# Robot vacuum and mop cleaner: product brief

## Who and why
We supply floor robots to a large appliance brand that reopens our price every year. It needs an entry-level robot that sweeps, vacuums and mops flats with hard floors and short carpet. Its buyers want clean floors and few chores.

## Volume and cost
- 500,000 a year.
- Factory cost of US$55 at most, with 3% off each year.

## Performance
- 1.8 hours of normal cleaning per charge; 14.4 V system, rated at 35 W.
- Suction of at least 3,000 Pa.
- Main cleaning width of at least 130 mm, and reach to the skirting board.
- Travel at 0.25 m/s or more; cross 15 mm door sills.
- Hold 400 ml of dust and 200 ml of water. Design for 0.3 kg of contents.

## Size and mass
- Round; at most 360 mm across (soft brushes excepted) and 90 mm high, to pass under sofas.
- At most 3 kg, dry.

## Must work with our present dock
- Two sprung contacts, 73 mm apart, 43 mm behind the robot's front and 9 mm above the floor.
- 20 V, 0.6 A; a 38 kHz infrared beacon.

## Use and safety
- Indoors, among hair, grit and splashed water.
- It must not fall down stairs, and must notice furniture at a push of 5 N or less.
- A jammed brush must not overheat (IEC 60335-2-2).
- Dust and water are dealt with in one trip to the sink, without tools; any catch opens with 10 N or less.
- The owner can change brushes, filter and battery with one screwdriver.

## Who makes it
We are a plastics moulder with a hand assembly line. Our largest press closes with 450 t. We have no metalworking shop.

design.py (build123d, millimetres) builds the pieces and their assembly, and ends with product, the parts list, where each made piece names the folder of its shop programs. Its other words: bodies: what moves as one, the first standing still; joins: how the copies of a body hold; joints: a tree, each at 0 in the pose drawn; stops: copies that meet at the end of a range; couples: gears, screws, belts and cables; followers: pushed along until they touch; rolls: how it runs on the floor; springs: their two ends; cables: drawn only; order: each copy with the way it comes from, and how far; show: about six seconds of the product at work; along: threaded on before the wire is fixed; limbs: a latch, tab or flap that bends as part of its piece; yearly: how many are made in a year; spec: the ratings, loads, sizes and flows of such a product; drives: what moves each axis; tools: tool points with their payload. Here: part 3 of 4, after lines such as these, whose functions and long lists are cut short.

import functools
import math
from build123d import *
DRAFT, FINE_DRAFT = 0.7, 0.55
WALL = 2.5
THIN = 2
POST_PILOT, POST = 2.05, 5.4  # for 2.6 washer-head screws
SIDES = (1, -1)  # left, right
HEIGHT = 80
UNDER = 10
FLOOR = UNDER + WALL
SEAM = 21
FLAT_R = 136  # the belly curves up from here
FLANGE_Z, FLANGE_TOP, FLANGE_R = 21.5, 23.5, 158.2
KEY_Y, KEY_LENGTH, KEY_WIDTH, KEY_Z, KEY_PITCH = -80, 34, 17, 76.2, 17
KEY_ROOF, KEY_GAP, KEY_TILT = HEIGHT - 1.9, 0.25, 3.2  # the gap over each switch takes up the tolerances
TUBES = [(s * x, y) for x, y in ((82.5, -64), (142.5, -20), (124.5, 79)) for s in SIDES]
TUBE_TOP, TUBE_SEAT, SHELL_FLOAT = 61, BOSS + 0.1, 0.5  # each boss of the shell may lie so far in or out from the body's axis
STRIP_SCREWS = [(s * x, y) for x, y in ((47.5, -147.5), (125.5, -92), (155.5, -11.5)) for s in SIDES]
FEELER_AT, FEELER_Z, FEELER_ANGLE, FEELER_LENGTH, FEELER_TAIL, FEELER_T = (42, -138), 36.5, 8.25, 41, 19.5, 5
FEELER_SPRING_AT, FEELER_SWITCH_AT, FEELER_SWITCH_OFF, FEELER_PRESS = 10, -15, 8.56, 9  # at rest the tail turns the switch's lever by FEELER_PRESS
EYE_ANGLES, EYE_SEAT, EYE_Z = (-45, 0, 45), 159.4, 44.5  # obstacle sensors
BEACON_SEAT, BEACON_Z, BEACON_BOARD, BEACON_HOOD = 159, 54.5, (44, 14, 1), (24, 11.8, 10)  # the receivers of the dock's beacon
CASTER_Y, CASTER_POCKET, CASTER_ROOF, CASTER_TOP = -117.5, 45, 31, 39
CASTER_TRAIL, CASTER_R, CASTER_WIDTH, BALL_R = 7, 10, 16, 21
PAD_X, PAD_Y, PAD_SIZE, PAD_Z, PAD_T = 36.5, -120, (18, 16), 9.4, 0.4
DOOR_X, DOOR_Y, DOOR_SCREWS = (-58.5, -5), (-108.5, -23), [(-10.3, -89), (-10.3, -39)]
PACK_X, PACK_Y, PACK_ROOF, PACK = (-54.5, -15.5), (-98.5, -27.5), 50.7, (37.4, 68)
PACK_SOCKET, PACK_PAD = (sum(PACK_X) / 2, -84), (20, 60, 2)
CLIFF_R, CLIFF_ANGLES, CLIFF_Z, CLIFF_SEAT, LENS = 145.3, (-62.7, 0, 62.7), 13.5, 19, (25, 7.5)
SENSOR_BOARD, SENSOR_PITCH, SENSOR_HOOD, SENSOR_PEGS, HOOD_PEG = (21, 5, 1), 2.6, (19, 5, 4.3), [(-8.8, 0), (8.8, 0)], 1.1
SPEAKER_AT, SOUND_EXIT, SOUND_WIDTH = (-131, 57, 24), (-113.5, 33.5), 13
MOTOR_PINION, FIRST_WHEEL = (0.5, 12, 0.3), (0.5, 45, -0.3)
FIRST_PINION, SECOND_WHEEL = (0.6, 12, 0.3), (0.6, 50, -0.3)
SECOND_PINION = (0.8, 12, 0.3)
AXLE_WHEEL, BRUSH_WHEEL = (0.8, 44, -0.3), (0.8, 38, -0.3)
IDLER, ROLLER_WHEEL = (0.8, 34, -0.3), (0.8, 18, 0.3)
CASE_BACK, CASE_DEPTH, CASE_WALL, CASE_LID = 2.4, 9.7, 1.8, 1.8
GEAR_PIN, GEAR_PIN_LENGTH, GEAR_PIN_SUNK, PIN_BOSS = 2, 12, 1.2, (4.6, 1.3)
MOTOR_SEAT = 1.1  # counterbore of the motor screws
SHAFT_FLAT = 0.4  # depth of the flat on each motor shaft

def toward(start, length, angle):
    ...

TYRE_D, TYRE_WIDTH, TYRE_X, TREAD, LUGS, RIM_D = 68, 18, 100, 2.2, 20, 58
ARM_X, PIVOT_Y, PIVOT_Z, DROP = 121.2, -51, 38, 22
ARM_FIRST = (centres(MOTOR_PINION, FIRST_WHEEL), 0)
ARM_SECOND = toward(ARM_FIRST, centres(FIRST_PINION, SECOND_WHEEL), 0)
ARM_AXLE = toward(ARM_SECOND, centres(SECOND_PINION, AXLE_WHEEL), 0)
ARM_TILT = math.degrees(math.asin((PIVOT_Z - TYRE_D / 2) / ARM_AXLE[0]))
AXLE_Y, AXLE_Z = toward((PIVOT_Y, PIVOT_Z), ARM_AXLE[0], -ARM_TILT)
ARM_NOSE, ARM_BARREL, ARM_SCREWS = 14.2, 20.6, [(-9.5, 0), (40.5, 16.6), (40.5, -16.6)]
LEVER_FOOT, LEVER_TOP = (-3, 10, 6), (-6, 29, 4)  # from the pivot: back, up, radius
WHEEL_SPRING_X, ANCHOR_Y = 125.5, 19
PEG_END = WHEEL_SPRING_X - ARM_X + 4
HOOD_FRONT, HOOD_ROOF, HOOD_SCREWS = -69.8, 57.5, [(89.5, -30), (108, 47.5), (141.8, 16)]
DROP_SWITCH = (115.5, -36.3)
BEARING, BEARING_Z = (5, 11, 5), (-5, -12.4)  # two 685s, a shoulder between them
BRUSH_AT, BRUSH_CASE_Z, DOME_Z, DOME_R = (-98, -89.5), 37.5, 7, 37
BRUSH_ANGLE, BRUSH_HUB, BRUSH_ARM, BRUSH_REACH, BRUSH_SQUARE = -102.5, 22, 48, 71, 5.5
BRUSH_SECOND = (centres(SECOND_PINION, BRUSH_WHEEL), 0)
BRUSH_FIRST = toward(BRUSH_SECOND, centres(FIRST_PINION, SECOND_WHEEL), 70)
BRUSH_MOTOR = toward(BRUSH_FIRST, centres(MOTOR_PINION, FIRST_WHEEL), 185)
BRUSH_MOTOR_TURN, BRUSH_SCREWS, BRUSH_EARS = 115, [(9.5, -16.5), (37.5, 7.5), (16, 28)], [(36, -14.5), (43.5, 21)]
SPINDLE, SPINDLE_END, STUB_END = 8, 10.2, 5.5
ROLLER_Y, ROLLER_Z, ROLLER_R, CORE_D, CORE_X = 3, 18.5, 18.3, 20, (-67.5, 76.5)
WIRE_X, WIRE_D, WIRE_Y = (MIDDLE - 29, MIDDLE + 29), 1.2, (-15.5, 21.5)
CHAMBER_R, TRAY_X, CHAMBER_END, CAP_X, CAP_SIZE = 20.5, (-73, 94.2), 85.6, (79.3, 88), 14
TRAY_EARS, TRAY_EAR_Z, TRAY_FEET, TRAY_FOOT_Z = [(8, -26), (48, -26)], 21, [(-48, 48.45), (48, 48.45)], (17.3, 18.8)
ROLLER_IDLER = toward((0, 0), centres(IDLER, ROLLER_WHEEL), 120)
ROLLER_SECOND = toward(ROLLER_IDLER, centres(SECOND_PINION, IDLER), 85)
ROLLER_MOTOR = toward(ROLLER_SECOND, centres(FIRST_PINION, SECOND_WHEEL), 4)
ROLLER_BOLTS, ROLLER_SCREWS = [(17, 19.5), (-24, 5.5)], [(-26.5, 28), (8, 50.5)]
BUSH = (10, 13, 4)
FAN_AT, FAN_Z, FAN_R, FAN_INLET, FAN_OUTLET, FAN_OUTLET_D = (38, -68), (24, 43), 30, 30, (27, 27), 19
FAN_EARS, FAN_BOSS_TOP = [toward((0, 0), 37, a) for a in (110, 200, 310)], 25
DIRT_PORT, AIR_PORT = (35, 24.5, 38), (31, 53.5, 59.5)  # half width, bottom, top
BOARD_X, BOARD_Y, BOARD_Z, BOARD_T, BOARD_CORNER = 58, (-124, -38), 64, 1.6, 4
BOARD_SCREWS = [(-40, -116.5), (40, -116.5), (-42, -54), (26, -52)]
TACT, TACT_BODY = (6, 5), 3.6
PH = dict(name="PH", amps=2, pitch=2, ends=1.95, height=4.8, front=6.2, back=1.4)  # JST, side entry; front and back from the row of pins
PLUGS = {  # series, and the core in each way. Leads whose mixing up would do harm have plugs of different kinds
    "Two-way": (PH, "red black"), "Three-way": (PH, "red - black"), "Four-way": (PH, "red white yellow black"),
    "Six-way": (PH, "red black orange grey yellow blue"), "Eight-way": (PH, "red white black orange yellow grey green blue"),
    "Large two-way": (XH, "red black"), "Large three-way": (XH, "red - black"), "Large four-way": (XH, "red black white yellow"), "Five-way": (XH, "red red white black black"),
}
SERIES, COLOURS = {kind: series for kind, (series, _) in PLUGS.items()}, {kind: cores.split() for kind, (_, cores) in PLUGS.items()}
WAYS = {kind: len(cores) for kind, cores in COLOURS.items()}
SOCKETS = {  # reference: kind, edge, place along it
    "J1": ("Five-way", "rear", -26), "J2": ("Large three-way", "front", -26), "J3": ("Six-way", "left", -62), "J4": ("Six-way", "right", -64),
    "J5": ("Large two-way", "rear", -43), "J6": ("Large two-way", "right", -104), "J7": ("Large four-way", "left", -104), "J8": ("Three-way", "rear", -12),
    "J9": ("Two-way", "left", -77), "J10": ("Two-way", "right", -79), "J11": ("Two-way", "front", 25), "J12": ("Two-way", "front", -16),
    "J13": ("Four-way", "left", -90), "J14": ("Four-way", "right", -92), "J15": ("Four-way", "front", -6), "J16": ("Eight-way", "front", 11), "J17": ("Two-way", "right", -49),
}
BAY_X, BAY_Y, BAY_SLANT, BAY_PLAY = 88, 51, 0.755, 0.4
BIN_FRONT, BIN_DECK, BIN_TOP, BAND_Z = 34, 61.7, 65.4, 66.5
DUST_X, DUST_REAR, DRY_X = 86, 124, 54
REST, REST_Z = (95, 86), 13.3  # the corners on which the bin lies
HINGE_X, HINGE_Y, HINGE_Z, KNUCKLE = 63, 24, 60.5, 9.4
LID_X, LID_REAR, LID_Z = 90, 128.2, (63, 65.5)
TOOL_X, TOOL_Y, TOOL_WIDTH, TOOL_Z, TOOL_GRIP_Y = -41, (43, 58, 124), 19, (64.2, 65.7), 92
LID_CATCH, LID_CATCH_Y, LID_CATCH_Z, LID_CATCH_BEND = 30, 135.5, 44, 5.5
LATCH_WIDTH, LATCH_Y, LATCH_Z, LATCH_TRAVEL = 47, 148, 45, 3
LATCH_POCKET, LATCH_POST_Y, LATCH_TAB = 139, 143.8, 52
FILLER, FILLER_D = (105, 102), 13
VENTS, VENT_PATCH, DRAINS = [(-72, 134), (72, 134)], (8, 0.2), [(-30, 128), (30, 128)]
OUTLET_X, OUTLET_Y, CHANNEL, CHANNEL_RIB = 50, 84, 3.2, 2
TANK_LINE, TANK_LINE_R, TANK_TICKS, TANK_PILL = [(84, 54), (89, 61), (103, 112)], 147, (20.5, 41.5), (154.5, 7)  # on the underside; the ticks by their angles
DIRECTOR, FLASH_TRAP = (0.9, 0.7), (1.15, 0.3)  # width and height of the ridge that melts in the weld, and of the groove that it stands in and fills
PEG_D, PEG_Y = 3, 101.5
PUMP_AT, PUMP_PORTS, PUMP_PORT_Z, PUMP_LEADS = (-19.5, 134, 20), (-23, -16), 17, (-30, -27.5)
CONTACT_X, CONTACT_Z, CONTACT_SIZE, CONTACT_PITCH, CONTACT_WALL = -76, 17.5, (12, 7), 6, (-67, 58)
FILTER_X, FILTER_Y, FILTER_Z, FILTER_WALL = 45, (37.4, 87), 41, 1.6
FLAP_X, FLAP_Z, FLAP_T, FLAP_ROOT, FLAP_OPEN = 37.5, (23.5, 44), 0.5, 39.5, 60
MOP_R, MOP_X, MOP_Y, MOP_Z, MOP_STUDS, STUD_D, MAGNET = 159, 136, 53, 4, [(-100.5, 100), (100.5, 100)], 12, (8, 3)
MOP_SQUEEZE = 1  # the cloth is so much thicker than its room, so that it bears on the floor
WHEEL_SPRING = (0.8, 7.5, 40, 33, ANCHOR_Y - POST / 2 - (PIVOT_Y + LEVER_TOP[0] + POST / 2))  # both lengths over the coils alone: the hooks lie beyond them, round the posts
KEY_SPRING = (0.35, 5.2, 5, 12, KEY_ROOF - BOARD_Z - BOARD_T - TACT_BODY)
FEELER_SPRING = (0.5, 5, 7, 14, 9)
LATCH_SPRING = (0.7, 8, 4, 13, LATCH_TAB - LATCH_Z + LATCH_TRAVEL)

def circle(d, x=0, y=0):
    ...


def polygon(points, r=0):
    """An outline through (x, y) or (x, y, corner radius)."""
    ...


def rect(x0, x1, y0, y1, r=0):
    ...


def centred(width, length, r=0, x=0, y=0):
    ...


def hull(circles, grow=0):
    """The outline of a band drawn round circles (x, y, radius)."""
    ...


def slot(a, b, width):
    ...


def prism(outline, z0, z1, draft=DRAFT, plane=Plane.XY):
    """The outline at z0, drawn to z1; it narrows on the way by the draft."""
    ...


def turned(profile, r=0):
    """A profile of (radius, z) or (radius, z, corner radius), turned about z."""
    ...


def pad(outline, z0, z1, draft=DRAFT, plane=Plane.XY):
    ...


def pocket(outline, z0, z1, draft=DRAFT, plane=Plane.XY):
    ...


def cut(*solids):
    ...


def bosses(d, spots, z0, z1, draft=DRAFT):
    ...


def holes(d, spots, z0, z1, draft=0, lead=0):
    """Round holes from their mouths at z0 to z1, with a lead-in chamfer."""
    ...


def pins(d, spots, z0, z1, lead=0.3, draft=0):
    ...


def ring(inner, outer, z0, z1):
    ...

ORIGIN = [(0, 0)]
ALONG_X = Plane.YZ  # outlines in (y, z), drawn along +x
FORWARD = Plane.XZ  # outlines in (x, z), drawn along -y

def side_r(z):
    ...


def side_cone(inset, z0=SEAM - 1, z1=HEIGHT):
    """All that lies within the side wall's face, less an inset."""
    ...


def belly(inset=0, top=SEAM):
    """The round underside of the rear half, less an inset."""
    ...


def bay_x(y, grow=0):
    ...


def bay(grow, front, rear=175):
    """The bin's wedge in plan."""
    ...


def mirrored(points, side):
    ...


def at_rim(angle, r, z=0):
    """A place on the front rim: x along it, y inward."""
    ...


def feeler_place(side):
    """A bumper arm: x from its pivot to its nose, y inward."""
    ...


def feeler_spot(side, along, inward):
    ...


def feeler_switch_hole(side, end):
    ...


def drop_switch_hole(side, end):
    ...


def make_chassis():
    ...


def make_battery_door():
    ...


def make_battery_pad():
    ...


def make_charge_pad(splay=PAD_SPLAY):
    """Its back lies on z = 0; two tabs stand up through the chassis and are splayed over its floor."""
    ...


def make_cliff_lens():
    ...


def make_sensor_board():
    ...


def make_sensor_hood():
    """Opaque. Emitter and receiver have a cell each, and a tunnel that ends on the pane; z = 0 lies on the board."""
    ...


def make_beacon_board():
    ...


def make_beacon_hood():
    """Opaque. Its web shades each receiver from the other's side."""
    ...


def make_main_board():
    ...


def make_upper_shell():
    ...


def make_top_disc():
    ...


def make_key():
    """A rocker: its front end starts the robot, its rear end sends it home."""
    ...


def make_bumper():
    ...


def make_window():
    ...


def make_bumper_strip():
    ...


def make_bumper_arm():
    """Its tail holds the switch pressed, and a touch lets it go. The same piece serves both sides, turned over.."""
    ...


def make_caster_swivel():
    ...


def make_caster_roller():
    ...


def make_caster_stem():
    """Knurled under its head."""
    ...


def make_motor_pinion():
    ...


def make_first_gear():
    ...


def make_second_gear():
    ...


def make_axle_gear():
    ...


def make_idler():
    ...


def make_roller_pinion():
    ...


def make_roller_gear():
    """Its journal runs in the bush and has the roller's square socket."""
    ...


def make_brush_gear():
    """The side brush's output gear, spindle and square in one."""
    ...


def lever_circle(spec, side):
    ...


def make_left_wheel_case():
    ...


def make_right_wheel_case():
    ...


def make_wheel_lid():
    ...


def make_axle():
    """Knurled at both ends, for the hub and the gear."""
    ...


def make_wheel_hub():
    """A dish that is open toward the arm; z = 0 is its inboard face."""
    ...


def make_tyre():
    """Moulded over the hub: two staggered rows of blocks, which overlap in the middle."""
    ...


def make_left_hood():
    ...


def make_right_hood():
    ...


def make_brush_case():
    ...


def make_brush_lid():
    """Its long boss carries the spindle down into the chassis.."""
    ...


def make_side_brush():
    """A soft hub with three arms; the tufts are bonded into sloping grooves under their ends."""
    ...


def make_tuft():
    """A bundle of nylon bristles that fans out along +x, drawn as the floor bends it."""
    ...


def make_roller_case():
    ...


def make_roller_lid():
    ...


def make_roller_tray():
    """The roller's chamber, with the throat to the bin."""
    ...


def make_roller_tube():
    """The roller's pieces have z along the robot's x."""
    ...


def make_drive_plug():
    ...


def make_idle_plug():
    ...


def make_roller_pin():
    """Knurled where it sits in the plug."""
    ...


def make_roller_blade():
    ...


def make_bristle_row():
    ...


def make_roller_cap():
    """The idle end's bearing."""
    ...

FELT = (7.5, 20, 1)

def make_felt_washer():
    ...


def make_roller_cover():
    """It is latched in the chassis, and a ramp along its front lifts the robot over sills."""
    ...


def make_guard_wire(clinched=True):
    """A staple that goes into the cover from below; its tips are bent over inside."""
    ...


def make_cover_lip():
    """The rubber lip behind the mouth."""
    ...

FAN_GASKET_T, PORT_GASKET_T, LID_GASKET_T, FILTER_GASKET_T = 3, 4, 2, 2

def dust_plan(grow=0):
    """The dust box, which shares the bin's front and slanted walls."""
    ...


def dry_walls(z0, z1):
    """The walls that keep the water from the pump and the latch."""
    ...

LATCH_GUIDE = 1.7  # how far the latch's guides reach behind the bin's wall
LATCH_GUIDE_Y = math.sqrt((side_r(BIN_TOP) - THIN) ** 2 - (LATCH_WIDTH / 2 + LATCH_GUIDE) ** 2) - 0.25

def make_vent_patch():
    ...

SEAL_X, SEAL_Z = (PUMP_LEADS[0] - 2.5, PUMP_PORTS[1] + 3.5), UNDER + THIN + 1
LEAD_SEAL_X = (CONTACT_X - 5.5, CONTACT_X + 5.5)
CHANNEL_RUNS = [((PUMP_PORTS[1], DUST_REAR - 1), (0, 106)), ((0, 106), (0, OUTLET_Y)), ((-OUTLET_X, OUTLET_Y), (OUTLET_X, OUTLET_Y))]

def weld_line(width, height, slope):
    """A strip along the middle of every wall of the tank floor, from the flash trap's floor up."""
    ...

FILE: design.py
def tank_lines():
    """The shallow marks of the underside: its cover's seam, the channel's outline, the ticks on the rim and the hollow under the latch."""
    line, stem = 0.4, CHANNEL / 2 + CHANNEL_RIB
    panel = lambda grow: prism(polygon([(s * (x + grow), y - grow * (y < BAY_Y + 5)) for s in SIDES for x, y in (*TANK_LINE, (TANK_LINE[-1][0], 170))[::s]]), 0, SEAM, 0) & prism(circle(2 * (TANK_LINE_R + grow)), 0, SEAM, 0)
    pill_r, pill_width = TANK_PILL
    with BuildPart() as marks:
        add(panel(line) - panel(-line))
        pad(slot((-OUTLET_X - 2, OUTLET_Y), (OUTLET_X + 2, OUTLET_Y), 2 * stem), 0, SEAM, 0)
        pad(slot((0, OUTLET_Y), (3, DUST_REAR + 1), 2 * stem - 1), 0, SEAM, 0)
        with Locations([Rot(0, 0, s * angle) for angle in TANK_TICKS for s in SIDES]):
            pad(centred(2 * line, pill_width - 1, 0, 0, pill_r + 1), 0, SEAM, 0)
        pad(slot(*[(s * (LATCH_WIDTH - pill_width) / 2, pill_r) for s in SIDES], pill_width), 0, SEAM, 0)
        pocket(centred(1, pill_width + 1, 0, 0, pill_r), 0, SEAM, 0)
        cut(belly(0.3, SEAM + 1))
    return marks.part


def make_tank_floor(welded=True):
    """Welded under the bin by ultrasound, until its director has melted. Its ribs make the channel to the two outlets, and dry pockets for the pump and the contacts."""
    inside, (wall_x, wall_y) = UNDER + THIN, CONTACT_WALL
    corner = lambda s, grow: polygon(mirrored([(BAY_X - 0.4 - grow, BAY_Y - 3), (REST[0] - grow, REST[1] + 0.4 + grow), (140, REST[1] + 0.4 + grow), (140, BAY_Y - 3)], s))
    with BuildPart() as water:
        add(belly(THIN, SEAM + 1) & prism(bay(-THIN, BAY_Y + THIN), SEAM + 1, 0))
        cut(*[prism(corner(s, THIN), UNDER, REST_Z + THIN, 1) for s in SIDES])
        cut(*dry_walls(UNDER, SEAM + 2), prism(rect(-DRY_X, DRY_X, DUST_REAR - 0.6, DUST_REAR + 1.6), UNDER, SEAM + 2))
        cut(*[prism(plan, UNDER, SEAM + 2) for plan in (rect(wall_x - 1.1, wall_x + 1.1, 40, wall_y + 1.1), rect(-110, wall_x, wall_y - 1.1, wall_y + 1.1))])
        cut(*[prism(slot(a, b, CHANNEL + 2 * CHANNEL_RIB), UNDER, SEAM + 2) & prism(rect(-99, 99, 0, DUST_REAR), 0, 30, 0) for a, b in CHANNEL_RUNS])
        cut(*[prism(circle(STUD_D + 3.6, *spot), UNDER, inside + 1.8, 0) + prism(circle(MAGNET[0] + 3.6, *spot), UNDER, inside + MAGNET[1] + 1.8) for spot in MOP_STUDS])
        pocket(centred(12, 5, 0, *PUMP_AT[:2]), UNDER, PUMP_AT[2] - PUMP_HEAD[2] / 2, 0)
        for s in SIDES:
            pocket(centred(1.6, 7, 0, PUMP_AT[0] - 22 + 4 * s, PUMP_AT[1]), UNDER, PUMP_AT[2] - PUMP_MOTOR[0] / 2, 0)
    with BuildPart() as floor:
        add(belly() & prism(bay(0, BAY_Y), SEAM, 0))
        cut(*[prism(corner(s, 0.1), UNDER - 1, REST_Z + 0.05, 1) for s in SIDES])
        cut(water.part)
        cut(tank_lines())
        cut(*[prism(slot(a, b, CHANNEL), SEAM, inside) & prism(rect(-99, 99, 0, DUST_REAR - 0.5), 0, 30, 0) for a, b in CHANNEL_RUNS])
        if not welded:
            cut(weld_line(*FLASH_TRAP, 0))
            add(weld_line(*DIRECTOR, 30))
        for plan, z in ((rect(*SEAL_X, DUST_REAR - 0.7, DUST_REAR + 2), SEAL_Z), (rect(*LEAD_SEAL_X, wall_y - 1.5, wall_y + 1.5), SEAL_Z),
                        (centred(CONTACT_SIZE[0] + 0.2, 5, 0, CONTACT_X, BAY_Y + 1), SEAM - CONTACT_SIZE[1])):
            pocket(plan, SEAM, z)
            pocket(plan, SEAM, SEAM + 1, 0)
        pegs = [(s * bay_x(PEG_Y, -THIN - PEG_D / 2 - 0.15), PEG_Y) for s in SIDES]  # they find the bin's rear corners
        add([prism(circle(PEG_D + 1.4, *spot), SEAM, UNDER, -DRAFT) & belly(0.8) for spot in pegs])
        pins(PEG_D, pegs, SEAM, SEAM + 2, 0.3)
        holes(1.4, pegs, SEAM + 2, SEAM - 1.5, DRAFT)
        holes(1.2, [(s * OUTLET_X, OUTLET_Y) for s in SIDES], UNDER, inside, lead=1)
        holes(2.5, DRAINS, UNDER, inside)  # what runs into the pump's pocket leaves here
        holes(STUD_D, MOP_STUDS, UNDER - 1, inside)
        holes(MAGNET[0] + 0.05, MOP_STUDS, inside, inside + MAGNET[1])
    return floor.part


def notch_seal(x0, x1):
    """A block that is squeezed into a notch of the tank floor by the bin, with a flange behind the wall."""
    pad(rect(x0 - 0.3, x1 + 0.3, SEAL_Z - 0.35, SEAM + 0.5), 0, 2.75, 0)
    pad(rect(x0 - 1.5, x1 + 1.5, SEAL_Z - 0.8, SEAM - 0.1, 1), 0, -0.8, 0)


def make_lead_seal():
    """It lets the pump's leads out of the contacts' dry pocket."""
    with BuildPart() as seal:
        notch_seal(*LEAD_SEAL_X)
        holes(0.9, [(CONTACT_X + s * CONTACT_PITCH / 2, CONTACT_Z) for s in SIDES], -1, 3)
    return seal.part


PICKUP, PICKUP_D = (PUMP_PORTS[0], 4.3), 1.6


def make_pump_seal():
    """It closes the notch in the pump's pocket, round both ports and both leads. Its snout draws from the tank's floor.."""
    inlet, outlet = [(x, PUMP_PORT_Z) for x in PUMP_PORTS]
    with BuildPart() as seal:
        notch_seal(*SEAL_X)
        pad(rect(inlet[0] - 2.4, inlet[0] + 2.4, SEAL_Z - 0.2, PUMP_PORT_Z + 2.4, 1), 2, PICKUP[1] + 2, 0)
        holes(2.3, [outlet], -1, 3)
        holes(2.3, [inlet], -1, PICKUP[1] + 1)
        pocket(circle(PICKUP_D, *PICKUP), -PUMP_PORT_Z, 0, 0, FORWARD)
        holes(0.9, [(x, PUMP_PORT_Z) for x in PUMP_LEADS], -1, 3)
    return seal.part


def lid_plan(grow=0):
    half = [(bay_x(BIN_FRONT, -1.2) + grow, BIN_FRONT - grow, 2), (LID_X + grow, 56, 6), (LID_X + grow, LID_REAR + grow, 24)]
    return polygon(half + mirrored(half, -1)[::-1])


def tool_plan(grow=0):
    reach = TOOL_WIDTH / 2
    return slot((TOOL_X, TOOL_Y[0] + reach), (TOOL_X, TOOL_Y[2] - reach), TOOL_WIDTH + 2 * grow)


def make_bin_lid():
    """Its catch is a U: the stiff leg carries the gasket's load, the thin one bends."""
    under, top = LID_Z
    back, foot, hook = LID_CATCH_Y - 0.7, LID_CATCH_Z, BIN_DECK - THIN - 0.1
    catch = [(LID_REAR - 1.3, top - 0.5), (LID_REAR - 1, foot, 2.6), (back - 0.8, foot, 2.6), (back, hook - 3.2), (back + 1.5, hook - 0.5), (back + 1.5, hook), (back, hook), (back - 0.1, top),
             (back - 1.3, top), (back - 2.05, foot + 1.8, 1.3), (LID_REAR + 1, foot + 1.8, 1.3), (LID_REAR + 0.7, top - 0.5)]
    with BuildPart() as lid:
        pad(lid_plan(), under, top, 0)
        for s in SIDES:
            for outline in (hull([(HINGE_Y, HINGE_Z, 2.9), (BIN_FRONT - 2.7, top - 2, 2)]), rect(BIN_FRONT - 2.7, BIN_FRONT + 1, under, top)):
                pad(outline, s * HINGE_X - KNUCKLE / 2, s * HINGE_X + KNUCKLE / 2, 0, ALONG_X)
        pocket(circle(2.15, HINGE_Y, HINGE_Z), -99, 99, 0, ALONG_X)
        add(prism(polygon(catch), -99, 99, 0, ALONG_X) & prism(centred(LID_CATCH, 40, 0, 0, LID_REAR), top, foot - 1))
        pocket(rect(-22, 62, 52, 112, 3), top, top - 0.3, 0)  # the label's panel
        # the cleaning tool's bed, with a notch for the finger and the rib that it grips
        pocket(tool_plan(0.5), top, TOOL_Z[0], 0)
        pocket(circle(24, TOOL_X - 6, 79), top, TOOL_Z[0], 0)
        pad(slot((TOOL_X, TOOL_GRIP_Y - 3), (TOOL_X, TOOL_GRIP_Y + 3), 2), TOOL_Z[0], top, 3)
    return lid.part


def make_cleaning_tool():
    """Two thin jaws between three slots hold it on the lid's rib."""
    with BuildPart() as tool:
        pad(tool_plan(), *TOOL_Z, 0)
        pocket(rect(-99, 0, 0, TOOL_Y[1]), *TOOL_Z, 0)
        for x in (TOOL_X - 2.9, TOOL_X, TOOL_X + 2.9):
            pocket(slot((x, TOOL_GRIP_Y - 18), (x, TOOL_GRIP_Y + 18), 1.4), *TOOL_Z, 0)
    return tool.part


def make_tool_bristles():
    with BuildPart() as bristles:
        pad(tool_plan(-0.5), TOOL_Z[0] + 0.1, TOOL_Z[1] - 0.1, 0)
        pocket(rect(-99, 0, TOOL_Y[1], 200), *TOOL_Z, 0)
    return bristles.part


def make_lid_gasket():
    with BuildPart() as gasket:
        pad(lid_plan(-0.1), 0, LID_GASKET_T, 0)
        pocket(rect(-LID_CATCH / 2 - 2, LID_CATCH / 2 + 2, LID_REAR - 1.6, 140), 0, LID_GASKET_T, 0)
        cut(prism(dust_plan(-1.2), 0, LID_GASKET_T, 0) - prism(filter_plan(-1.2, 4), 0, LID_GASKET_T, 0))
        pocket(filter_plan(2.4), 0, LID_GASKET_T, 0)
    return gasket.part


def make_latch():
    """A finger in its hollow pushes it down, and its barb leaves the shell's rim."""
    half, top = LATCH_WIDTH / 2, BIN_TOP - 0.2
    barb_y = side_r(BAND_Z) - WALL - 0.5
    with BuildPart() as latch:
        add(prism(rect(-half, half, LATCH_Z, top, 1.5), -barb_y, -LATCH_Y, DRAFT, FORWARD))
        add(prism(rect(-half, half, LATCH_Z, top, 1.5), -barb_y, -170, DRAFT, FORWARD) & side_cone(0))
        pocket(rect(-half + 2, half - 2, LATCH_Z + 2.2, top - 2, 1.5), -165, -LATCH_Y - 1.8, DRAFT, FORWARD)
        pad(polygon([(barb_y - 6, top - 1), (barb_y, top - 1), (barb_y, BAND_Z + 2.2), (barb_y - 1, BAND_Z + 2.2), (barb_y - 6, top)]), -7, 7, 0, ALONG_X)
        for s in SIDES:  # guides behind the bin's wall and a fork round its post
            pad(rect(s * (half - 1), s * (half + LATCH_GUIDE), LATCH_Z, top - 3), -LATCH_GUIDE_Y, THIN - LATCH_GUIDE_Y, 0, FORWARD)
        pad(rect(-7, 7, LATCH_TAB - 0.05, LATCH_TAB + THIN + 0.04), -LATCH_Y - 1, -LATCH_POCKET - 0.6, FINE_DRAFT, FORWARD)
        pocket(hull([(0, LATCH_POST_Y, POST / 2 + 0.15), (0, 130, POST / 2 + 0.4)]), LATCH_TAB - 1, LATCH_TAB + THIN + 1, 0)
    return latch.part


def make_fill_plug():
    with BuildPart() as plug:
        pad(hull([(0, 0, FILLER_D / 2 + 2), (-7, 15, 5)]), BIN_DECK, BIN_DECK + 1.8, 5)
        add(turned([(0, BIN_DECK), (FILLER_D / 2 + 0.3, BIN_DECK), (FILLER_D / 2 + 0.3, BIN_DECK - 2.1), (FILLER_D / 2 + 0.75, BIN_DECK - 2.5), (FILLER_D / 2 - 0.4, BIN_DECK - 4.5), (0, BIN_DECK - 4.5)]))
        holes(FILLER_D - 4, ORIGIN, BIN_DECK - 4.5, BIN_DECK, 2)
    return plug.part


def filter_plan(inset=0, r=2):
    return rect(-FILTER_X + inset, FILTER_X - inset, FILTER_Y[0] + inset, FILTER_Y[1] - inset, r)


FILTER_LAYERS, FOAM_SQUEEZE = (1.8, 0.5, 3, 7), 0.8  # grid, mesh, foam, pleats
PLEATS_TOP = FILTER_Z + sum(FILTER_LAYERS) - FOAM_SQUEEZE
FILTER_BARB_X, FILTER_BARB, FILTER_CLIP_X = 36, 5, 22


def make_filter_frame():
    """Four barbs hold the pleats down on foam and mesh, against the air."""
    wall, (front, rear), (_, sill, lintel) = FILTER_WALL - 0.2, FILTER_Y, AIR_PORT
    clip = [(front + 0.2, sill - 1), (front + 0.2, sill + 1.5), (front - 1.9, lintel - 0.9), (front - 1.8, lintel - 0.05), (front + wall - 0.1, lintel - 0.05), (front + wall, sill - 1)]
    with BuildPart() as frame:
        pad(filter_plan(0, 3), BIN_DECK, FILTER_Z, FINE_DRAFT)
        pocket(filter_plan(wall, 1.6), BIN_DECK, FILTER_Z + FILTER_LAYERS[0], FINE_DRAFT)
        with Locations((0, sum(FILTER_Y) / 2)):
            with GridLocations(20.8, 21.6, 4, 2):
                pocket(centred(18.8, 19.6, 2), FILTER_Z, FILTER_Z + FILTER_LAYERS[0], 0)
        pocket(centred(2 * AIR_PORT[0] + 1, 6, 0, 0, front), BIN_DECK, sill)
        for s in SIDES:
            x = s * FILTER_BARB_X
            for y, way in ((front + wall, 1), (rear - wall, -1)):
                barb = [(y - way * 0.3, PLEATS_TOP), (y + way * 0.9, PLEATS_TOP), (y + way * 0.9, PLEATS_TOP + 0.5), (y - way * 0.3, PLEATS_TOP + 3.5)]
                pad(polygon(barb), x - FILTER_BARB / 2, x + FILTER_BARB / 2, 0, ALONG_X)
                pocket(rect(x - FILTER_BARB / 2 - 1.2, x + FILTER_BARB / 2 + 1.2, y - way * 0.1, y + way * 5), FILTER_Z, PLEATS_TOP, FINE_DRAFT)  # the barb's core comes up here
            add(prism(polygon(clip), -99, 99, 0, ALONG_X) & prism(centred(3.2, 20, 0, s * FILTER_CLIP_X, front), sill - 2, lintel))
    return frame.part


def make_filter_gasket():
    """It closes the gap between the frame and the bin's air port."""
    half, bottom, _ = AIR_PORT
    with BuildPart() as gasket:
        pad(rect(-half - 5, half + 5, bottom - 4, BIN_DECK), 0, FILTER_GASKET_T, 0)
        pocket(rect(-half - 0.5, half + 0.5, bottom, HEIGHT, 2), 0, FILTER_GASKET_T, 0)
    return gasket.part


def filter_sheet(thickness):
    with BuildPart() as sheet:
        pad(filter_plan(FILTER_WALL + 0.05), 0, thickness, 0)
    return sheet.part


def make_filter_mesh():
    return filter_sheet(FILTER_LAYERS[1])


def make_filter_foam():
    return filter_sheet(FILTER_LAYERS[2])


def make_pleated_filter():
    inset, height, pleats = FILTER_WALL + 0.8, FILTER_LAYERS[3], 20
    fold = [(-FILTER_X + inset - 0.1 + k * (FILTER_X - inset + 0.1) / pleats, 0.1 + k % 2 * (height - 1.7)) for k in range(2 * pleats + 1)]
    with BuildPart() as pack:
        pad(filter_plan(FILTER_WALL), 0, height, 0)
        pocket(filter_plan(inset, 0), 0, height, 0)
        pad(polygon(fold + [(x, z + 1.5) for x, z in fold[::-1]]), -FILTER_Y[0] - inset + 0.1, -FILTER_Y[1] + inset - 0.1, 0, FORWARD)
    return pack.part


def mop_plan(inset=0):
    r, x, y = MOP_R - inset, MOP_X - inset, MOP_Y + inset
    corners = [(-x, math.sqrt(r * r - x * x)), (-x, y), (x, y), (x, math.sqrt(r * r - x * x))]
    face = Face(Wire([*(Edge.make_line(a, b) for a, b in zip(corners, corners[1:])), Edge.make_three_point_arc(corners[-1], (0, r), corners[0])]))
    return face.fillet_2d(6 - inset, face.vertices())


def make_mop_frame():
    top = MOP_Z + THIN
    with BuildPart() as frame:
        pad(mop_plan(), MOP_Z, UNDER - 1.5, 1)
        pocket(mop_plan(1.8), UNDER - 1.5, top, 1)
        for x in (-75, -25, 25, 75):  # ribs that bear on the tank
            pad(rect(x - 0.7, x + 0.7, MOP_Y + 1, math.sqrt(FLAT_R ** 2 - x * x)), top - 1, UNDER)
        for y in (68, 104):
            pad(rect(-86, 86, y - 0.7, y + 0.7), top - 1, UNDER - 0.5)
        bosses(STUD_D - 0.15, MOP_STUDS, top - 1, UNDER + THIN)
        holes(MAGNET[0] + 0.05, MOP_STUDS, UNDER + THIN, UNDER + THIN - MAGNET[1], lead=0.2)
        holes(7.5, MOP_STUDS, MOP_Z, UNDER - 2.6, 2)
        holes(10, [(s * OUTLET_X, OUTLET_Y) for s in SIDES], MOP_Z, top)
    return frame.part


def make_mop_cloth():
    """As cut; its squeeze is drawn into the frame."""
    with BuildPart() as cloth:
        pad(mop_plan(-1), 0, MOP_Z + MOP_SQUEEZE, 0)
    return cloth.part


# ======== Springs and bought parts

WHEEL_MOTOR = dict(can=24.4, length=30.8, boss=6.4, shaft=2, reach=7.4, screws=8.5, thread=2)  # size 370
BRUSH_MOTOR_SIZE = dict(can=24.4, length=18.5, boss=6.4, shaft=2, reach=7.4, screws=8.5, thread=2)  # size 320
ROLLER_MOTOR_SIZE = dict(can=27.7, length=37.8, boss=10, shaft=2.3, reach=11.7, screws=8, thread=2.5)  # size 385
SWITCH, SWITCH_PITCH, SWITCH_HINGE, SWITCH_LEVER, SWITCH_LIFT = (12.8, 6.5, 5.8), 6.5, (-5.4, 5.3), 10.8, 12.5
PUMP_HEAD, PUMP_MOTOR = (13, 15, 12), (10, 22)
PLUG_GRIP = 2


def coil(spec):
    with BuildPart() as spring:
        add(ring(spec[1] - 2 * spec[0], spec[1], 0, spec[4]))
    return spring.part


def make_wheel_spring():
    return coil(WHEEL_SPRING)


def make_key_spring():
    return coil(KEY_SPRING)


def make_bumper_spring():
    return coil(FEELER_SPRING)


def make_latch_spring():
    return coil(LATCH_SPRING)


def screw(d, length, head, height, point=0.8):
    with BuildPart() as part:
        add(turned([(0, -length), (d * (0.5 - point / 2), -length), (d / 2, -length + d * point), (d / 2, 0), (head / 2, 0), (head / 2, height * 0.55), (head * 0.33, height), (0, height)]))
        with PolarLocations(0, 2, 0, 180):
            pocket(centred(d * 0.95, d * 0.24), height, height * 0.35, 0)
    return part.part


def dowel(d, length):
    with BuildPart() as pin:
        Cylinder(d / 2, length, align=(Align.CENTER, Align.CENTER, Align.MIN))
        chamfer(pin.edges().filter_by(GeomType.CIRCLE), d / 10)
    return pin.part


def plain_ring(inner, outer, height):
    with BuildPart() as part:
        add(ring(inner, outer, 0, height))
    return part.part


def make_clip():
    with BuildPart() as clip:
        add(ring(3.2, 7, 0, 0.6))
        pocket(rect(0, 4, -1.4, 1.4), 0, 1, 0)
    return clip.part


def make_magnet():
    with BuildPart() as magnet:
        Cylinder(MAGNET[0] / 2, MAGNET[1], align=(Align.CENTER, Align.CENTER, Align.MIN))
    return magnet.part


def motor_can(size, encoder=False):
    """Its face lies on z = 0, the can behind it."""
    r, back = size["can"] / 2, -size["length"]
    with BuildPart() as can:
        add(turned([(0, 1.2), (size["boss"] / 2, 1.2), (size["boss"] / 2, 0), (r, 0, 0.9), (r, back + 3), (r - 0.5, back + 3), (r - 0.5, back), (0, back)]))
        holes(size["thread"], [(s * size["screws"], 0) for s in SIDES], 0, -4)
        if encoder:  # the Hall sensors' board
            pad(centred(22, 12, 2), back, back - 1.4, 0)
            pad(centred(3, 8, 0, 9), back - 1, back - 4.5, 0)
        else:
            add([prism(centred(0.5, 2.6, 0, s * r * 0.66), back, back - 3, 0) for s in SIDES])
        holes(size["shaft"] + 0.04, ORIGIN, 2, back - 2)
    return can.part


def motor_shaft(size, encoder=False):
    back = -size["length"]
    with BuildPart() as shaft:
        pins(size["shaft"], ORIGIN, back - (4 if encoder else 0), size["reach"], 0.2)
        pocket(rect(size["shaft"] / 2 - SHAFT_FLAT, 2, -2, 2), size["reach"] - 4.4, size["reach"], 0)
        if encoder:  # the magnet disc
            bosses(12, ORIGIN, back - 2.2, back - 4.4, 0)
    return shaft.part


def make_fan_housing():
    """A volute with its brushless motor under it; air enters and leaves through its top."""
    bottom, ramp, top = FAN_Z[0], FAN_Z[0] + 3, FAN_Z[1]
    volute = [(0, 0, FAN_R), (2.5, -1, FAN_R), (*FAN_OUTLET, FAN_OUTLET_D / 2 + 3)]
    with BuildPart() as housing:
        for ear in FAN_EARS:
            pad(hull([(*ear, 5.6), (0, 0, 14)]), FAN_BOSS_TOP - 2, FAN_BOSS_TOP - 0.2, 0)
        pad(hull(volute[:2]), bottom, top, 0)
        pad(hull(volute), ramp, top, 0)
        bosses(32, ORIGIN, bottom, bottom - 5, 0)
        pocket(hull(volute[:2], -1.5), bottom + 1.5, top - 1.5, 0)
        pocket(hull(volute, -1.5), ramp + 1.5, top - 1.5, 0)
        bosses(26, ORIGIN, bottom, bottom + 4, 0)
        holes(FAN_INLET - 2, ORIGIN, top, top - 2)
        holes(FAN_OUTLET_D, [FAN_OUTLET], top, top - 2)
        holes(7.6, FAN_EARS, FAN_BOSS_TOP + 1, FLOOR)
        holes(3.04, ORIGIN, top, bottom - 3)
    return housing.part


def make_fan_wheel():
    foot, top = FAN_Z[0] + 4.5, FAN_Z[1] - 2.2
    with BuildPart() as wheel:
        add(turned([(0, FAN_Z[0] - 2.5), (1.5, FAN_Z[0] - 2.5), (1.5, foot), (25, foot), (25, foot + 1.2), (6, foot + 1.2), (2, foot + 6), (0, foot + 6)]))
        add(ring(FAN_INLET - 2, 50, top - 1, top))
        with PolarLocations(0, 9):
            pad(polygon([(11, 0), (17, 7), (19.5, 14.5), (18.6, 15), (16.1, 7.5), (10.3, 0.7)]), foot + 1, top - 0.5, 0)
    return wheel.part


def make_grommet():
    with BuildPart() as grommet:
        add(turned([(POST / 2, 0), (4.6, 0), (4.6, 2), (3.8, 2), (3.8, 3.8), (4.6, 3.8), (4.6, 5.6), (POST / 2, 5.6)]))
    return grommet.part


def make_battery():
    """Four 18650 cells, two by two, in a sleeve; its length is along z."""
    with BuildPart() as pack:
        pad(centred(PACK[0], PACK[0], 9.4), -PACK[1] / 2, PACK[1] / 2, 0)
        chamfer(pack.edges().group_by(Axis.Z)[0] + pack.edges().group_by(Axis.Z)[-1], 0.8)
        with PolarLocations(0, 4):
            pocket(polygon([(17.2, 0), (19, -4), (19, 4)]), -PACK[1] / 2, PACK[1] / 2, 0)
    return pack.part


def make_switch_case():
    length, height, thick = SWITCH
    with BuildPart() as case:
        pad(rect(-length / 2, length / 2, -1.5, height - 1.5, 0.4), -thick / 2, thick / 2, 0)
        add([prism(rect(x - 0.25, x + 0.25, -5, -1), -0.6, 0.6, 0) for x in (-5.08, 0, 5.08)])
        holes(2.1, [(s * SWITCH_PITCH / 2, 0) for s in SIDES], -thick, thick)
        holes(1.3, [SWITCH_HINGE], -1.7, 1.7)
    return case.part


def make_switch_lever():
    with BuildPart() as lever:
        with Locations(Location(SWITCH_HINGE, SWITCH_LIFT)):
            Cylinder(0.6, 3.2)
            Box(SWITCH_LEVER, 0.3, 3.2, align=(Align.MIN, Align.CENTER, Align.CENTER))
    return lever.part


def make_tact_body():
    with BuildPart() as body:
        pad(centred(TACT[0], TACT[0]), 0, TACT_BODY, 0)
        holes(3.56, ORIGIN, TACT_BODY, 2.2)
    return body.part


def make_tact_stem():
    with BuildPart() as stem:
        pins(3.5, ORIGIN, 2.6, TACT[1], 0.2)
    return stem.part


def socket_size(kind):
    """Half its width, its height, and the y of its mouth."""
    series = SERIES[kind]
    return (WAYS[kind] - 1) * series["pitch"] / 2 + series["ends"], series["height"], -series["front"]


def socket(kind):
    """Its mouth looks toward -y; the notch in its roof keys the plug."""
    half, height, mouth = socket_size(kind)
    with BuildPart() as part:
        pad(rect(-half, half, mouth, SERIES[kind]["back"]), 0, height, 0)
        pocket(rect(0.5 - half, half - 0.5, mouth, 0), 0.6, height - 0.6, 0)
        pocket(rect(-0.6, 0.6, mouth, -1), 1, height, 0)
    return part.part


def plug(kind):
    half, height, mouth = socket_size(kind)
    with BuildPart() as part:
        pad(rect(0.48 - half, half - 0.48, mouth - PLUG_GRIP, 0), 0.58, height - 0.58, 0)
        pad(rect(0.05 - half, half - 0.05, mouth - PLUG_GRIP, mouth - 0.2), 0.3, height - 0.2, 0)
        pad(rect(-0.5, 0.5, mouth - 1, -1.2), 1, height - 0.1, 0)
    return part.part


def make_speaker():
    """Its rim lies on z = 0; the sound goes to -z."""
    with BuildPart() as speaker:
        add(turned([(0, 1.8), (5, 1.6), (12, 0.4), (12, 0), (14, 0), (14, 1.2), (11, 2.6), (6.75, 2.6), (6.75, 5), (0, 5)]))
    return speaker.part


def make_pump():
    """A diaphragm head on a small motor; its two ports point to -y."""
    with BuildPart() as pump:
        pad(centred(*PUMP_HEAD[:2], 1), -PUMP_HEAD[2] / 2, PUMP_HEAD[2] / 2, 0)
        pad(circle(PUMP_MOTOR[0]), 0, -PUMP_HEAD[0] / 2 - PUMP_MOTOR[1], 0, ALONG_X)
        for x in PUMP_PORTS:
            pad(circle(2.6, x - PUMP_AT[0], PUMP_PORT_Z - PUMP_AT[2]), 0, PUMP_AT[1] - DUST_REAR + 0.4, 0, FORWARD)
            pocket(circle(1.5, x - PUMP_AT[0], PUMP_PORT_Z - PUMP_AT[2]), 0, 15, 0, FORWARD)
        pocket(centred(10, 4, 1), -4.5, -1.5, 0)
    return pump.part


def make_contact_pads():
    with BuildPart() as pads:
        pad(rect(-CONTACT_SIZE[0] / 2, CONTACT_SIZE[0] / 2, 0, 3), -CONTACT_SIZE[1] / 2, CONTACT_SIZE[1] / 2, 0)
    return pads.part


def make_contact_pins():
    with BuildPart() as block:
        pad(rect(-CONTACT_SIZE[0] / 2, CONTACT_SIZE[0] / 2, -6, -1), FLOOR - CONTACT_Z, 2.5, 0)
        for s in SIDES:
            pad(circle(1.5, s * CONTACT_PITCH / 2), 0, 2, 0, FORWARD)
    return block.part


# ======== Places

def frame(origin, x_dir, z_dir):
    return Plane(origin, x_dir=x_dir, z_dir=z_dir).location


def arm_place(side):
    return frame((side * ARM_X, PIVOT_Y, PIVOT_Z), (0, *toward((0, 0), 1, -ARM_TILT)), (side, 0, 0))


def wheel_place(side):
    return frame((side * TYRE_X, AXLE_Y, AXLE_Z), (0, 1, 0), (side, 0, 0))


def socket_place(reference):
    kind, edge, along = SOCKETS[reference]
    inset = SERIES[kind]["front"]
    x, y, turn = {"front": (along, BOARD_Y[0] + inset, 0), "rear": (along, BOARD_Y[1] - inset, 180),
                  "left": (BOARD_X - inset, along, 90), "right": (inset - BOARD_X, along, -90)}[edge]
    return Location((x, y, BOARD_Z + BOARD_T), turn)


def train(*stages, angle=0):
    """The place of each gear, from the output back to the motor, turned so that the teeth mesh. A stage: wheel, its centre, pinion, its centre."""
    places = [Location(stages[0][1], angle)]
    for wheel, wheel_at, pinion, pinion_at in stages:
        line = math.degrees(math.atan2(pinion_at[1] - wheel_at[1], pinion_at[0] - wheel_at[0]))
        angle = line + 180 + 180 / pinion[1] - (angle - line) * wheel[1] / pinion[1]
        places.append(Location(pinion_at, angle))
    return places


def motor_screw_places(case, size, at, turn):
    return [case * Pos(*toward(at, s * size["screws"], turn), -MOTOR_SEAT) for s in SIDES]


def point(place, *local):
    return list((place * Pos(*local)).position) if local else list(place.position)


def z_way(place, sign=1):
    return list(Plane(place).z_dir * sign)


UP_SIDE_DOWN, BEHIND_CASE = Rot(180, 0, 0), Pos(0, 0, -CASE_BACK)
ARMS = [arm_place(s) for s in SIDES]
BRUSH_BOX = frame((*BRUSH_AT, BRUSH_CASE_Z), (1, 0, 0), (0, 0, -1))
ROLLER_BOX = frame((TRAY_X[0] - CASE_BACK, ROLLER_Y, ROLLER_Z), (0, -1, 0), (-1, 0, 0))
ROLLER_AXIS = frame((0, ROLLER_Y, ROLLER_Z), (0, 1, 0), (1, 0, 0))
ARM_TRAIN = train((AXLE_WHEEL, ARM_AXLE, SECOND_PINION, ARM_SECOND), (SECOND_WHEEL, ARM_SECOND, FIRST_PINION, ARM_FIRST), (FIRST_WHEEL, ARM_FIRST, MOTOR_PINION, (0, 0)))
BRUSH_TRAIN = train((BRUSH_WHEEL, (0, 0), SECOND_PINION, BRUSH_SECOND), (SECOND_WHEEL, BRUSH_SECOND, FIRST_PINION, BRUSH_FIRST), (FIRST_WHEEL, BRUSH_FIRST, MOTOR_PINION, BRUSH_MOTOR), angle=-BRUSH_ANGLE)
ROLLER_TRAIN = train((ROLLER_WHEEL, (0, 0), IDLER, ROLLER_IDLER), (IDLER, ROLLER_IDLER, SECOND_PINION, ROLLER_SECOND), (SECOND_WHEEL, ROLLER_SECOND, FIRST_PINION, ROLLER_MOTOR))
WHEEL_MOTORS = [arm * Location((0, 0, -CASE_BACK), 90 * s) for arm, s in zip(ARMS, SIDES)]
BRUSH_MOTOR_PLACE = BRUSH_BOX * Location((*BRUSH_MOTOR, -CASE_BACK), BRUSH_MOTOR_TURN)

ROLLER_MOTOR_PLACE = ROLLER_BOX * Pos(*ROLLER_MOTOR, -CASE_BACK)
SWITCHES = [*[frame((s * DROP_SWITCH[0], DROP_SWITCH[1], HOOD_ROOF + SWITCH[2] / 2), (s, 0, 0), (0, 0, -s)) for s in SIDES],
            *[feeler_place(s) * Location((FEELER_SWITCH_AT, FEELER_SWITCH_OFF), 180) for s in SIDES]]
PRESSED = (0, 0, FEELER_PRESS, FEELER_PRESS)
LEVERS = [place * Location(SWITCH_HINGE, -turn) * Pos(SWITCH_HINGE).inverse() for place, turn in zip(SWITCHES, PRESSED)]
WHEEL_SPRINGS = [frame((s * WHEEL_SPRING_X, ANCHOR_Y - POST / 2 - WHEEL_SPRING[4], PIVOT_Z + LEVER_TOP[1]), (1, 0, 0), (0, 1, 0)) for s in SIDES]
FEELER_SPRINGS = [feeler_place(s) * Pos(FEELER_SPRING_AT, FEELER_T / 2) * Rot(-90, 0, 0) for s in SIDES]
LATCH_SPRING_PLACE = Pos(0, LATCH_POST_Y, LATCH_Z - LATCH_TRAVEL)
KEY_SPRINGS = [Pos(0, KEY_Y - s * KEY_PITCH / 2, KEY_ROOF - KEY_SPRING[4]) for s in SIDES]
PACK_PLUG = Location((*PACK_SOCKET, PACK_ROOF), 180)
TACTS = [Pos(0, KEY_Y - s * KEY_PITCH / 2, BOARD_Z + BOARD_T) for s in SIDES]
CLIFFS = [at_rim(a, CLIFF_R, CLIFF_SEAT + SENSOR_BOARD[2]) * UP_SIDE_DOWN for a in CLIFF_ANGLES]
EYE_R = EYE_SEAT - SENSOR_HOOD[2]
EYES = [at_rim(a, EYE_R - SENSOR_BOARD[2], EYE_Z) * Rot(90, 0, 0) for a in EYE_ANGLES]
BEACON = at_rim(0, BEACON_SEAT - BEACON_HOOD[2] - BEACON_BOARD[2], BEACON_Z) * Rot(90, 0, 0)
BEACON_PLUG = BEACON * Location((0, -PH["height"] / 2, -PH["back"]), 180) * Rot(90, 0, 0)
FLAP = Pos(0, BIN_FRONT + THIN, BIN_TOP) * Rot(90 + DRAFT, 0, 0) * Pos(0, -BIN_TOP, -FLAP_T)
CASTER = Pos(0, CASTER_Y)
BRUSH = Location(BRUSH_AT, BRUSH_ANGLE)
LID_TOP = CASE_DEPTH + CASE_LID
OF_KIND = {kind: [reference for reference, socket_spec in SOCKETS.items() if socket_spec[0] == kind] for kind in PLUGS}

if __name__ == "__main__":
    small_screw, body_screw, long_screw = screw(2.2, 6.5, 4.2, 1.8), screw(2.9, 9.5, 5.5, 2.4), screw(2.9, 22, 5.5, 2.4)
    switch_screw, key_spring = screw(2, 10, 3.8, 1.66), make_key_spring()
    post_screw, m2_screw, m25_screw = screw(2.6, 8, 8.5, 2), screw(2, 4, 4, 1.6, 0.15), screw(2.5, 4, 5, 2.1, 0.15)
    gear_pin, hinge_pin = dowel(GEAR_PIN, GEAR_PIN_LENGTH), dowel(2, 16)
    inner_ring, outer_ring = plain_ring(BEARING[0], 6.9, BEARING[2]), plain_ring(7, BEARING[1], BEARING[2])
    motor_pinion, first_gear, second_gear, axle_gear = make_motor_pinion(), make_first_gear(), make_second_gear(), make_axle_gear()
    wheel_lid, axle, hub, tyre, wheel_spring = make_wheel_lid(), make_axle(), make_wheel_hub(), make_tyre(), make_wheel_spring()
    wheel_motor, wheel_shaft = motor_can(WHEEL_MOTOR, True), motor_shaft(WHEEL_MOTOR, True)
    switch_case, switch_lever, tact_body, tact_stem = make_switch_case(), make_switch_lever(), make_tact_body(), make_tact_stem()
    bumper_arm, bumper_spring, charge_pad, lens, sensor_board = make_bumper_arm(), make_bumper_spring(), make_charge_pad(), make_cliff_lens(), make_sensor_board()
    blade, bristles, felt, guard_wire, tuft = make_roller_blade(), make_bristle_row(), make_felt_washer(), make_guard_wire(), make_tuft()
    grommet, magnet, sensor_hood, vent_patch = make_grommet(), make_magnet(), make_sensor_hood(), make_vent_patch()
    sockets, plugs = {kind: socket(kind) for kind in PLUGS}, {kind: plug(kind) for kind in PLUGS}
    on_board = lambda parts, kind: [socket_place(j) * parts[kind] for j in OF_KIND[kind]]
    bearings = [arm * Pos(*ARM_AXLE, z) for arm in ARMS for z in BEARING_Z]
    gear_pins = [*[arm * Pos(at) for arm in ARMS for at in (ARM_FIRST, ARM_SECOND)], *[BRUSH_BOX * Pos(at) for at in (BRUSH_FIRST, BRUSH_SECOND)], *[ROLLER_BOX * Pos(at) for at in (ROLLER_IDLER, ROLLER_SECOND)]]
    lid_screws = [*[arm * Pos(at) for arm in ARMS for at in ARM_SCREWS], *[BRUSH_BOX * Pos(at) for at in BRUSH_SCREWS], *[ROLLER_BOX * Pos(at) for at in ROLLER_SCREWS]]
    motor_screws = [*[p for arm in ARMS for p in motor_screw_places(arm, WHEEL_MOTOR, (0, 0), 90)], *motor_screw_places(BRUSH_BOX, BRUSH_MOTOR_SIZE, BRUSH_MOTOR, BRUSH_MOTOR_TURN)]
    layers = [FILTER_Z + sum(FILTER_LAYERS[:k]) for k in (1, 2)] + [PLEATS_TOP - FILTER_LAYERS[3]]
    assembly = Compound(children=[
        Location() * make_chassis(),  # Chassis-1
        Location() * make_upper_shell(),  # Upper shell-1
        Location() * make_top_disc(),  # Top disc-1
        Location() * make_key(),  # Key-1
        *[place * key_spring for place in KEY_SPRINGS],  # Key spring
        *[Pos(*at, TUBE_TOP - 3.5) * UP_SIDE_DOWN * body_screw for at in TUBES],  # Shell screw
        Location() * make_bumper(),  # Bumper-1
        Location() * make_window(),  # Window-1
        Location() * make_bumper_strip(),  # Bumper strip-1
        *[Pos(*at, SEAM - 1.3) * UP_SIDE_DOWN * small_screw for at in STRIP_SCREWS],  # Strip screw
        *[feeler_place(s) * bumper_arm for s in SIDES],  # Bumper arm
        *[place * bumper_spring for place in FEELER_SPRINGS],  # Bumper spring
        *[Pos(*feeler_spot(s, 0, 0), FEELER_Z + FEELER_T / 2 + 0.2) * post_screw for s in SIDES],  # Arm screw
        *[place * switch_case for place in SWITCHES],  # Microswitch
        *[place * switch_lever for place in LEVERS],  # Microswitch lever
        *[Pos(*hole(s, -1), z) * switch_screw for hole, z in ((drop_switch_hole, HOOD_ROOF + SWITCH[2]), (feeler_switch_hole, FEELER_Z + SWITCH[2] / 2)) for s in SIDES],  # Switch screw
        *[place * sensor_board for place in CLIFFS + EYES],  # Sensor board
        *[place * Pos(0, 0, SENSOR_BOARD[2]) * sensor_hood for place in CLIFFS + EYES],  # Sensor hood
        BEACON * make_beacon_board(),  # Beacon board-1
        BEACON * Pos(0, 0, BEACON_BOARD[2]) * make_beacon_hood(),  # Beacon hood-1
        BEACON_PLUG * sockets["Eight-way"],  # Upright socket-1
        *[at_rim(a, CLIFF_R) * lens for a in CLIFF_ANGLES],  # Cliff lens
        *[Pos(s * PAD_X, PAD_Y, PAD_Z) * charge_pad for s in SIDES],  # Charge pad
        frame((sum(PACK_X) / 2, sum(PACK_Y) / 2, PACK_ROOF - PACK[0] / 2), (1, 0, 0), (0, 1, 0)) * make_battery(),  # Battery-1
        PACK_PLUG * sockets["Five-way"],  # Battery socket-1
        Pos(sum(PACK_X) / 2, sum(PACK_Y) / 2, UNDER + THIN) * make_battery_pad(),  # Battery pad-1
        Location() * make_battery_door(),  # Battery door-1
        *[Pos(*at, UNDER + 0.8) * UP_SIDE_DOWN * small_screw for at in DOOR_SCREWS],  # Door screw
        Pos(0, 0, BOARD_Z) * make_main_board(),  # Main board-1
        *[Pos(*at, BOARD_Z + BOARD_T) * body_screw for at in BOARD_SCREWS],  # Board screw
        *[place * tact_body for place in TACTS],  # Key switch
        *[place * tact_stem for place in TACTS],  # Key switch stem
        *on_board(sockets, "Two-way"),  # Two-way socket
        *on_board(sockets, "Three-way"),  # Three-way socket
        *on_board(sockets, "Four-way"),  # Four-way socket
        *on_board(sockets, "Five-way"),  # Five-way socket
        *on_board(sockets, "Six-way"),  # Six-way socket
        *on_board(sockets, "Eight-way"),  # Eight-way socket
        *on_board(sockets, "Large two-way"),  # Large two-way socket
        *on_board(sockets, "Large three-way"),  # Large three-way socket
        *on_board(sockets, "Large four-way"),  # Large four-way socket
        *on_board(plugs, "Two-way"),  # Two-way plug
        *on_board(plugs, "Three-way"),  # Three-way plug
        *on_board(plugs, "Four-way"),  # Four-way plug
        *on_board(plugs, "Five-way"),  # Five-way plug
        PACK_PLUG * plugs["Five-way"],  # Five-way plug-2
        *on_board(plugs, "Six-way"),  # Six-way plug
        *on_board(plugs, "Eight-way"),  # Eight-way plug
        BEACON_PLUG * plugs["Eight-way"],  # Eight-way plug-2
        *on_board(plugs, "Large two-way"),  # Large two-way plug
        *on_board(plugs, "Large three-way"),  # Large three-way plug
        *on_board(plugs, "Large four-way"),  # Large four-way plug
        Pos(SPEAKER_AT) * make_speaker(),  # Speaker-1
        CASTER * make_caster_swivel(),  # Caster swivel-1
        CASTER * make_caster_stem(),  # Caster stem-1
        CASTER * Pos(0, 0, CASTER_TOP + 0.22) * make_clip(),  # Caster clip-1
        CASTER * Location((0, CASTER_TRAIL, CASTER_R), (0, 90, 0)) * make_caster_roller(),  # Caster roller-1
        CASTER * Location((-13, CASTER_TRAIL, CASTER_R), (0, 90, 0)) * dowel(3, 26),  # Caster pin-1
        ARMS[0] * make_left_wheel_case(),  # Left wheel case-1
        ARMS[1] * make_right_wheel_case(),  # Right wheel case-1
        *[arm * wheel_lid for arm in ARMS],  # Wheel lid
        *[place * wheel_motor for place in WHEEL_MOTORS],  # Wheel motor
        *[arm * ARM_TRAIN[3] * BEHIND_CASE * wheel_shaft for arm in ARMS],  # Wheel motor shaft
        *[place * m2_screw for place in motor_screws],  # Motor screw
        *[place * Pos(0, 0, -GEAR_PIN_SUNK) * gear_pin for place in gear_pins],  # Gear pin
        *[place * motor_pinion for place in [arm * ARM_TRAIN[3] for arm in ARMS] + [BRUSH_BOX * BRUSH_TRAIN[3]]],  # Motor pinion
        *[place * first_gear for place in [arm * ARM_TRAIN[2] for arm in ARMS] + [BRUSH_BOX * BRUSH_TRAIN[2]]],  # First gear
        *[place * second_gear for place in [arm * ARM_TRAIN[1] for arm in ARMS] + [BRUSH_BOX * BRUSH_TRAIN[1], ROLLER_BOX * ROLLER_TRAIN[2]]],  # Second gear
        *[arm * ARM_TRAIN[0] * axle_gear for arm in ARMS],  # Axle gear
        *[place * Pos(0, 0, LID_TOP) * small_screw for place in lid_screws],  # Lid screw
        *[place * inner_ring for place in bearings],  # Bearing inner ring
        *[place * outer_ring for place in bearings],  # Bearing outer ring
        *[wheel_place(s) * axle for s in SIDES],  # Axle
        *[wheel_place(s) * hub for s in SIDES],  # Wheel hub
        *[wheel_place(s) * tyre for s in SIDES],  # Tyre
        Location() * make_left_hood(),  # Left hood-1
        Location() * make_right_hood(),  # Right hood-1
        *[Pos(*at, FLANGE_TOP + THIN) * body_screw for s in SIDES for at in mirrored(HOOD_SCREWS, s)],  # Hood screw
        *[place * wheel_spring for place in WHEEL_SPRINGS],  # Wheel spring
        *[Pos(s * WHEEL_SPRING_X, ANCHOR_Y, PIVOT_Z + LEVER_TOP[1] + 4) * post_screw for s in SIDES],  # Anchor screw
        *[arm * Pos(*lever_circle(LEVER_TOP, s)[:2], PEG_END) * post_screw for arm, s in zip(ARMS, SIDES)],  # Peg screw
        BRUSH_BOX * make_brush_case(),  # Side brush case-1
        BRUSH_BOX * make_brush_lid(),  # Side brush lid-1
        BRUSH_MOTOR_PLACE * motor_can(BRUSH_MOTOR_SIZE),  # Side brush motor-1
        BRUSH_BOX * BRUSH_TRAIN[3] * BEHIND_CASE * motor_shaft(BRUSH_MOTOR_SIZE),  # Side brush motor shaft-1
        BRUSH_BOX * BRUSH_TRAIN[0] * make_brush_gear(),  # Side brush gear-1
        *[BRUSH_BOX * Pos(*at, CASE_DEPTH) * UP_SIDE_DOWN * body_screw for at in BRUSH_EARS],  # Gearbox screw
        BRUSH * make_side_brush(),  # Side brush-1
        *[BRUSH * Rot(0, 0, 120 * k) * tuft for k in range(3)],  # Tuft
        BRUSH * Pos(0, 0, STUB_END - 1.5) * UP_SIDE_DOWN * small_screw,  # Brush screw-1
        Location() * make_roller_tray(),  # Roller tray-1
        *[Pos(*at, TRAY_EAR_Z + THIN) * body_screw for at in TRAY_EARS],  # Tray screw
        *[Pos(*at, TRAY_FOOT_Z[1]) * small_screw for at in TRAY_FEET],  # Foot screw
        ROLLER_BOX * make_roller_case(),  # Roller case-1
        ROLLER_BOX * make_roller_lid(),  # Roller lid-1
        *[ROLLER_BOX * Pos(*at, LID_TOP) * long_screw for at in ROLLER_BOLTS],  # Long screw
        ROLLER_MOTOR_PLACE * motor_can(ROLLER_MOTOR_SIZE),  # Roller motor-1
        ROLLER_BOX * ROLLER_TRAIN[3] * BEHIND_CASE * motor_shaft(ROLLER_MOTOR_SIZE),  # Roller motor shaft-1
        *[place * m25_screw for place in motor_screw_places(ROLLER_BOX, ROLLER_MOTOR_SIZE, ROLLER_MOTOR, 0)],  # Roller motor screw
        ROLLER_BOX * ROLLER_TRAIN[3] * make_roller_pinion(),  # Roller pinion-1
        ROLLER_BOX * ROLLER_TRAIN[1] * make_idler(),  # Idler-1
        ROLLER_BOX * make_roller_gear(),  # Roller gear-1
        ROLLER_BOX * Pos(0, 0, -BUSH[2]) * plain_ring(*BUSH),  # Roller bush-1
        ROLLER_AXIS * make_roller_tube(),  # Roller tube-1
        ROLLER_AXIS * make_drive_plug(),  # Drive plug-1
        ROLLER_AXIS * make_idle_plug(),  # Idle plug-1
        ROLLER_AXIS * make_roller_pin(),  # Roller pin-1
        *[ROLLER_AXIS * Rot(0, 0, a) * blade for a in (90, 270)],  # Roller blade
        *[ROLLER_AXIS * Rot(0, 0, a) * bristles for a in (0, 180)],  # Bristle row
        *[ROLLER_AXIS * Pos(0, 0, x) * felt for x in (CORE_X[0] - 1.8 - FELT[2], CORE_X[1] + 1.8)],  # Felt washer
        ROLLER_AXIS * make_roller_cap(),  # Roller cap-1
        Location() * make_roller_cover(),  # Roller cover-1
        *[Pos(x, 0) * guard_wire for x in WIRE_X],  # Guard wire
        Location() * make_cover_lip(),  # Cover lip-1
        Pos(FAN_AT) * make_fan_housing(),  # Fan housing-1
        Pos(FAN_AT) * make_fan_wheel(),  # Fan wheel-1
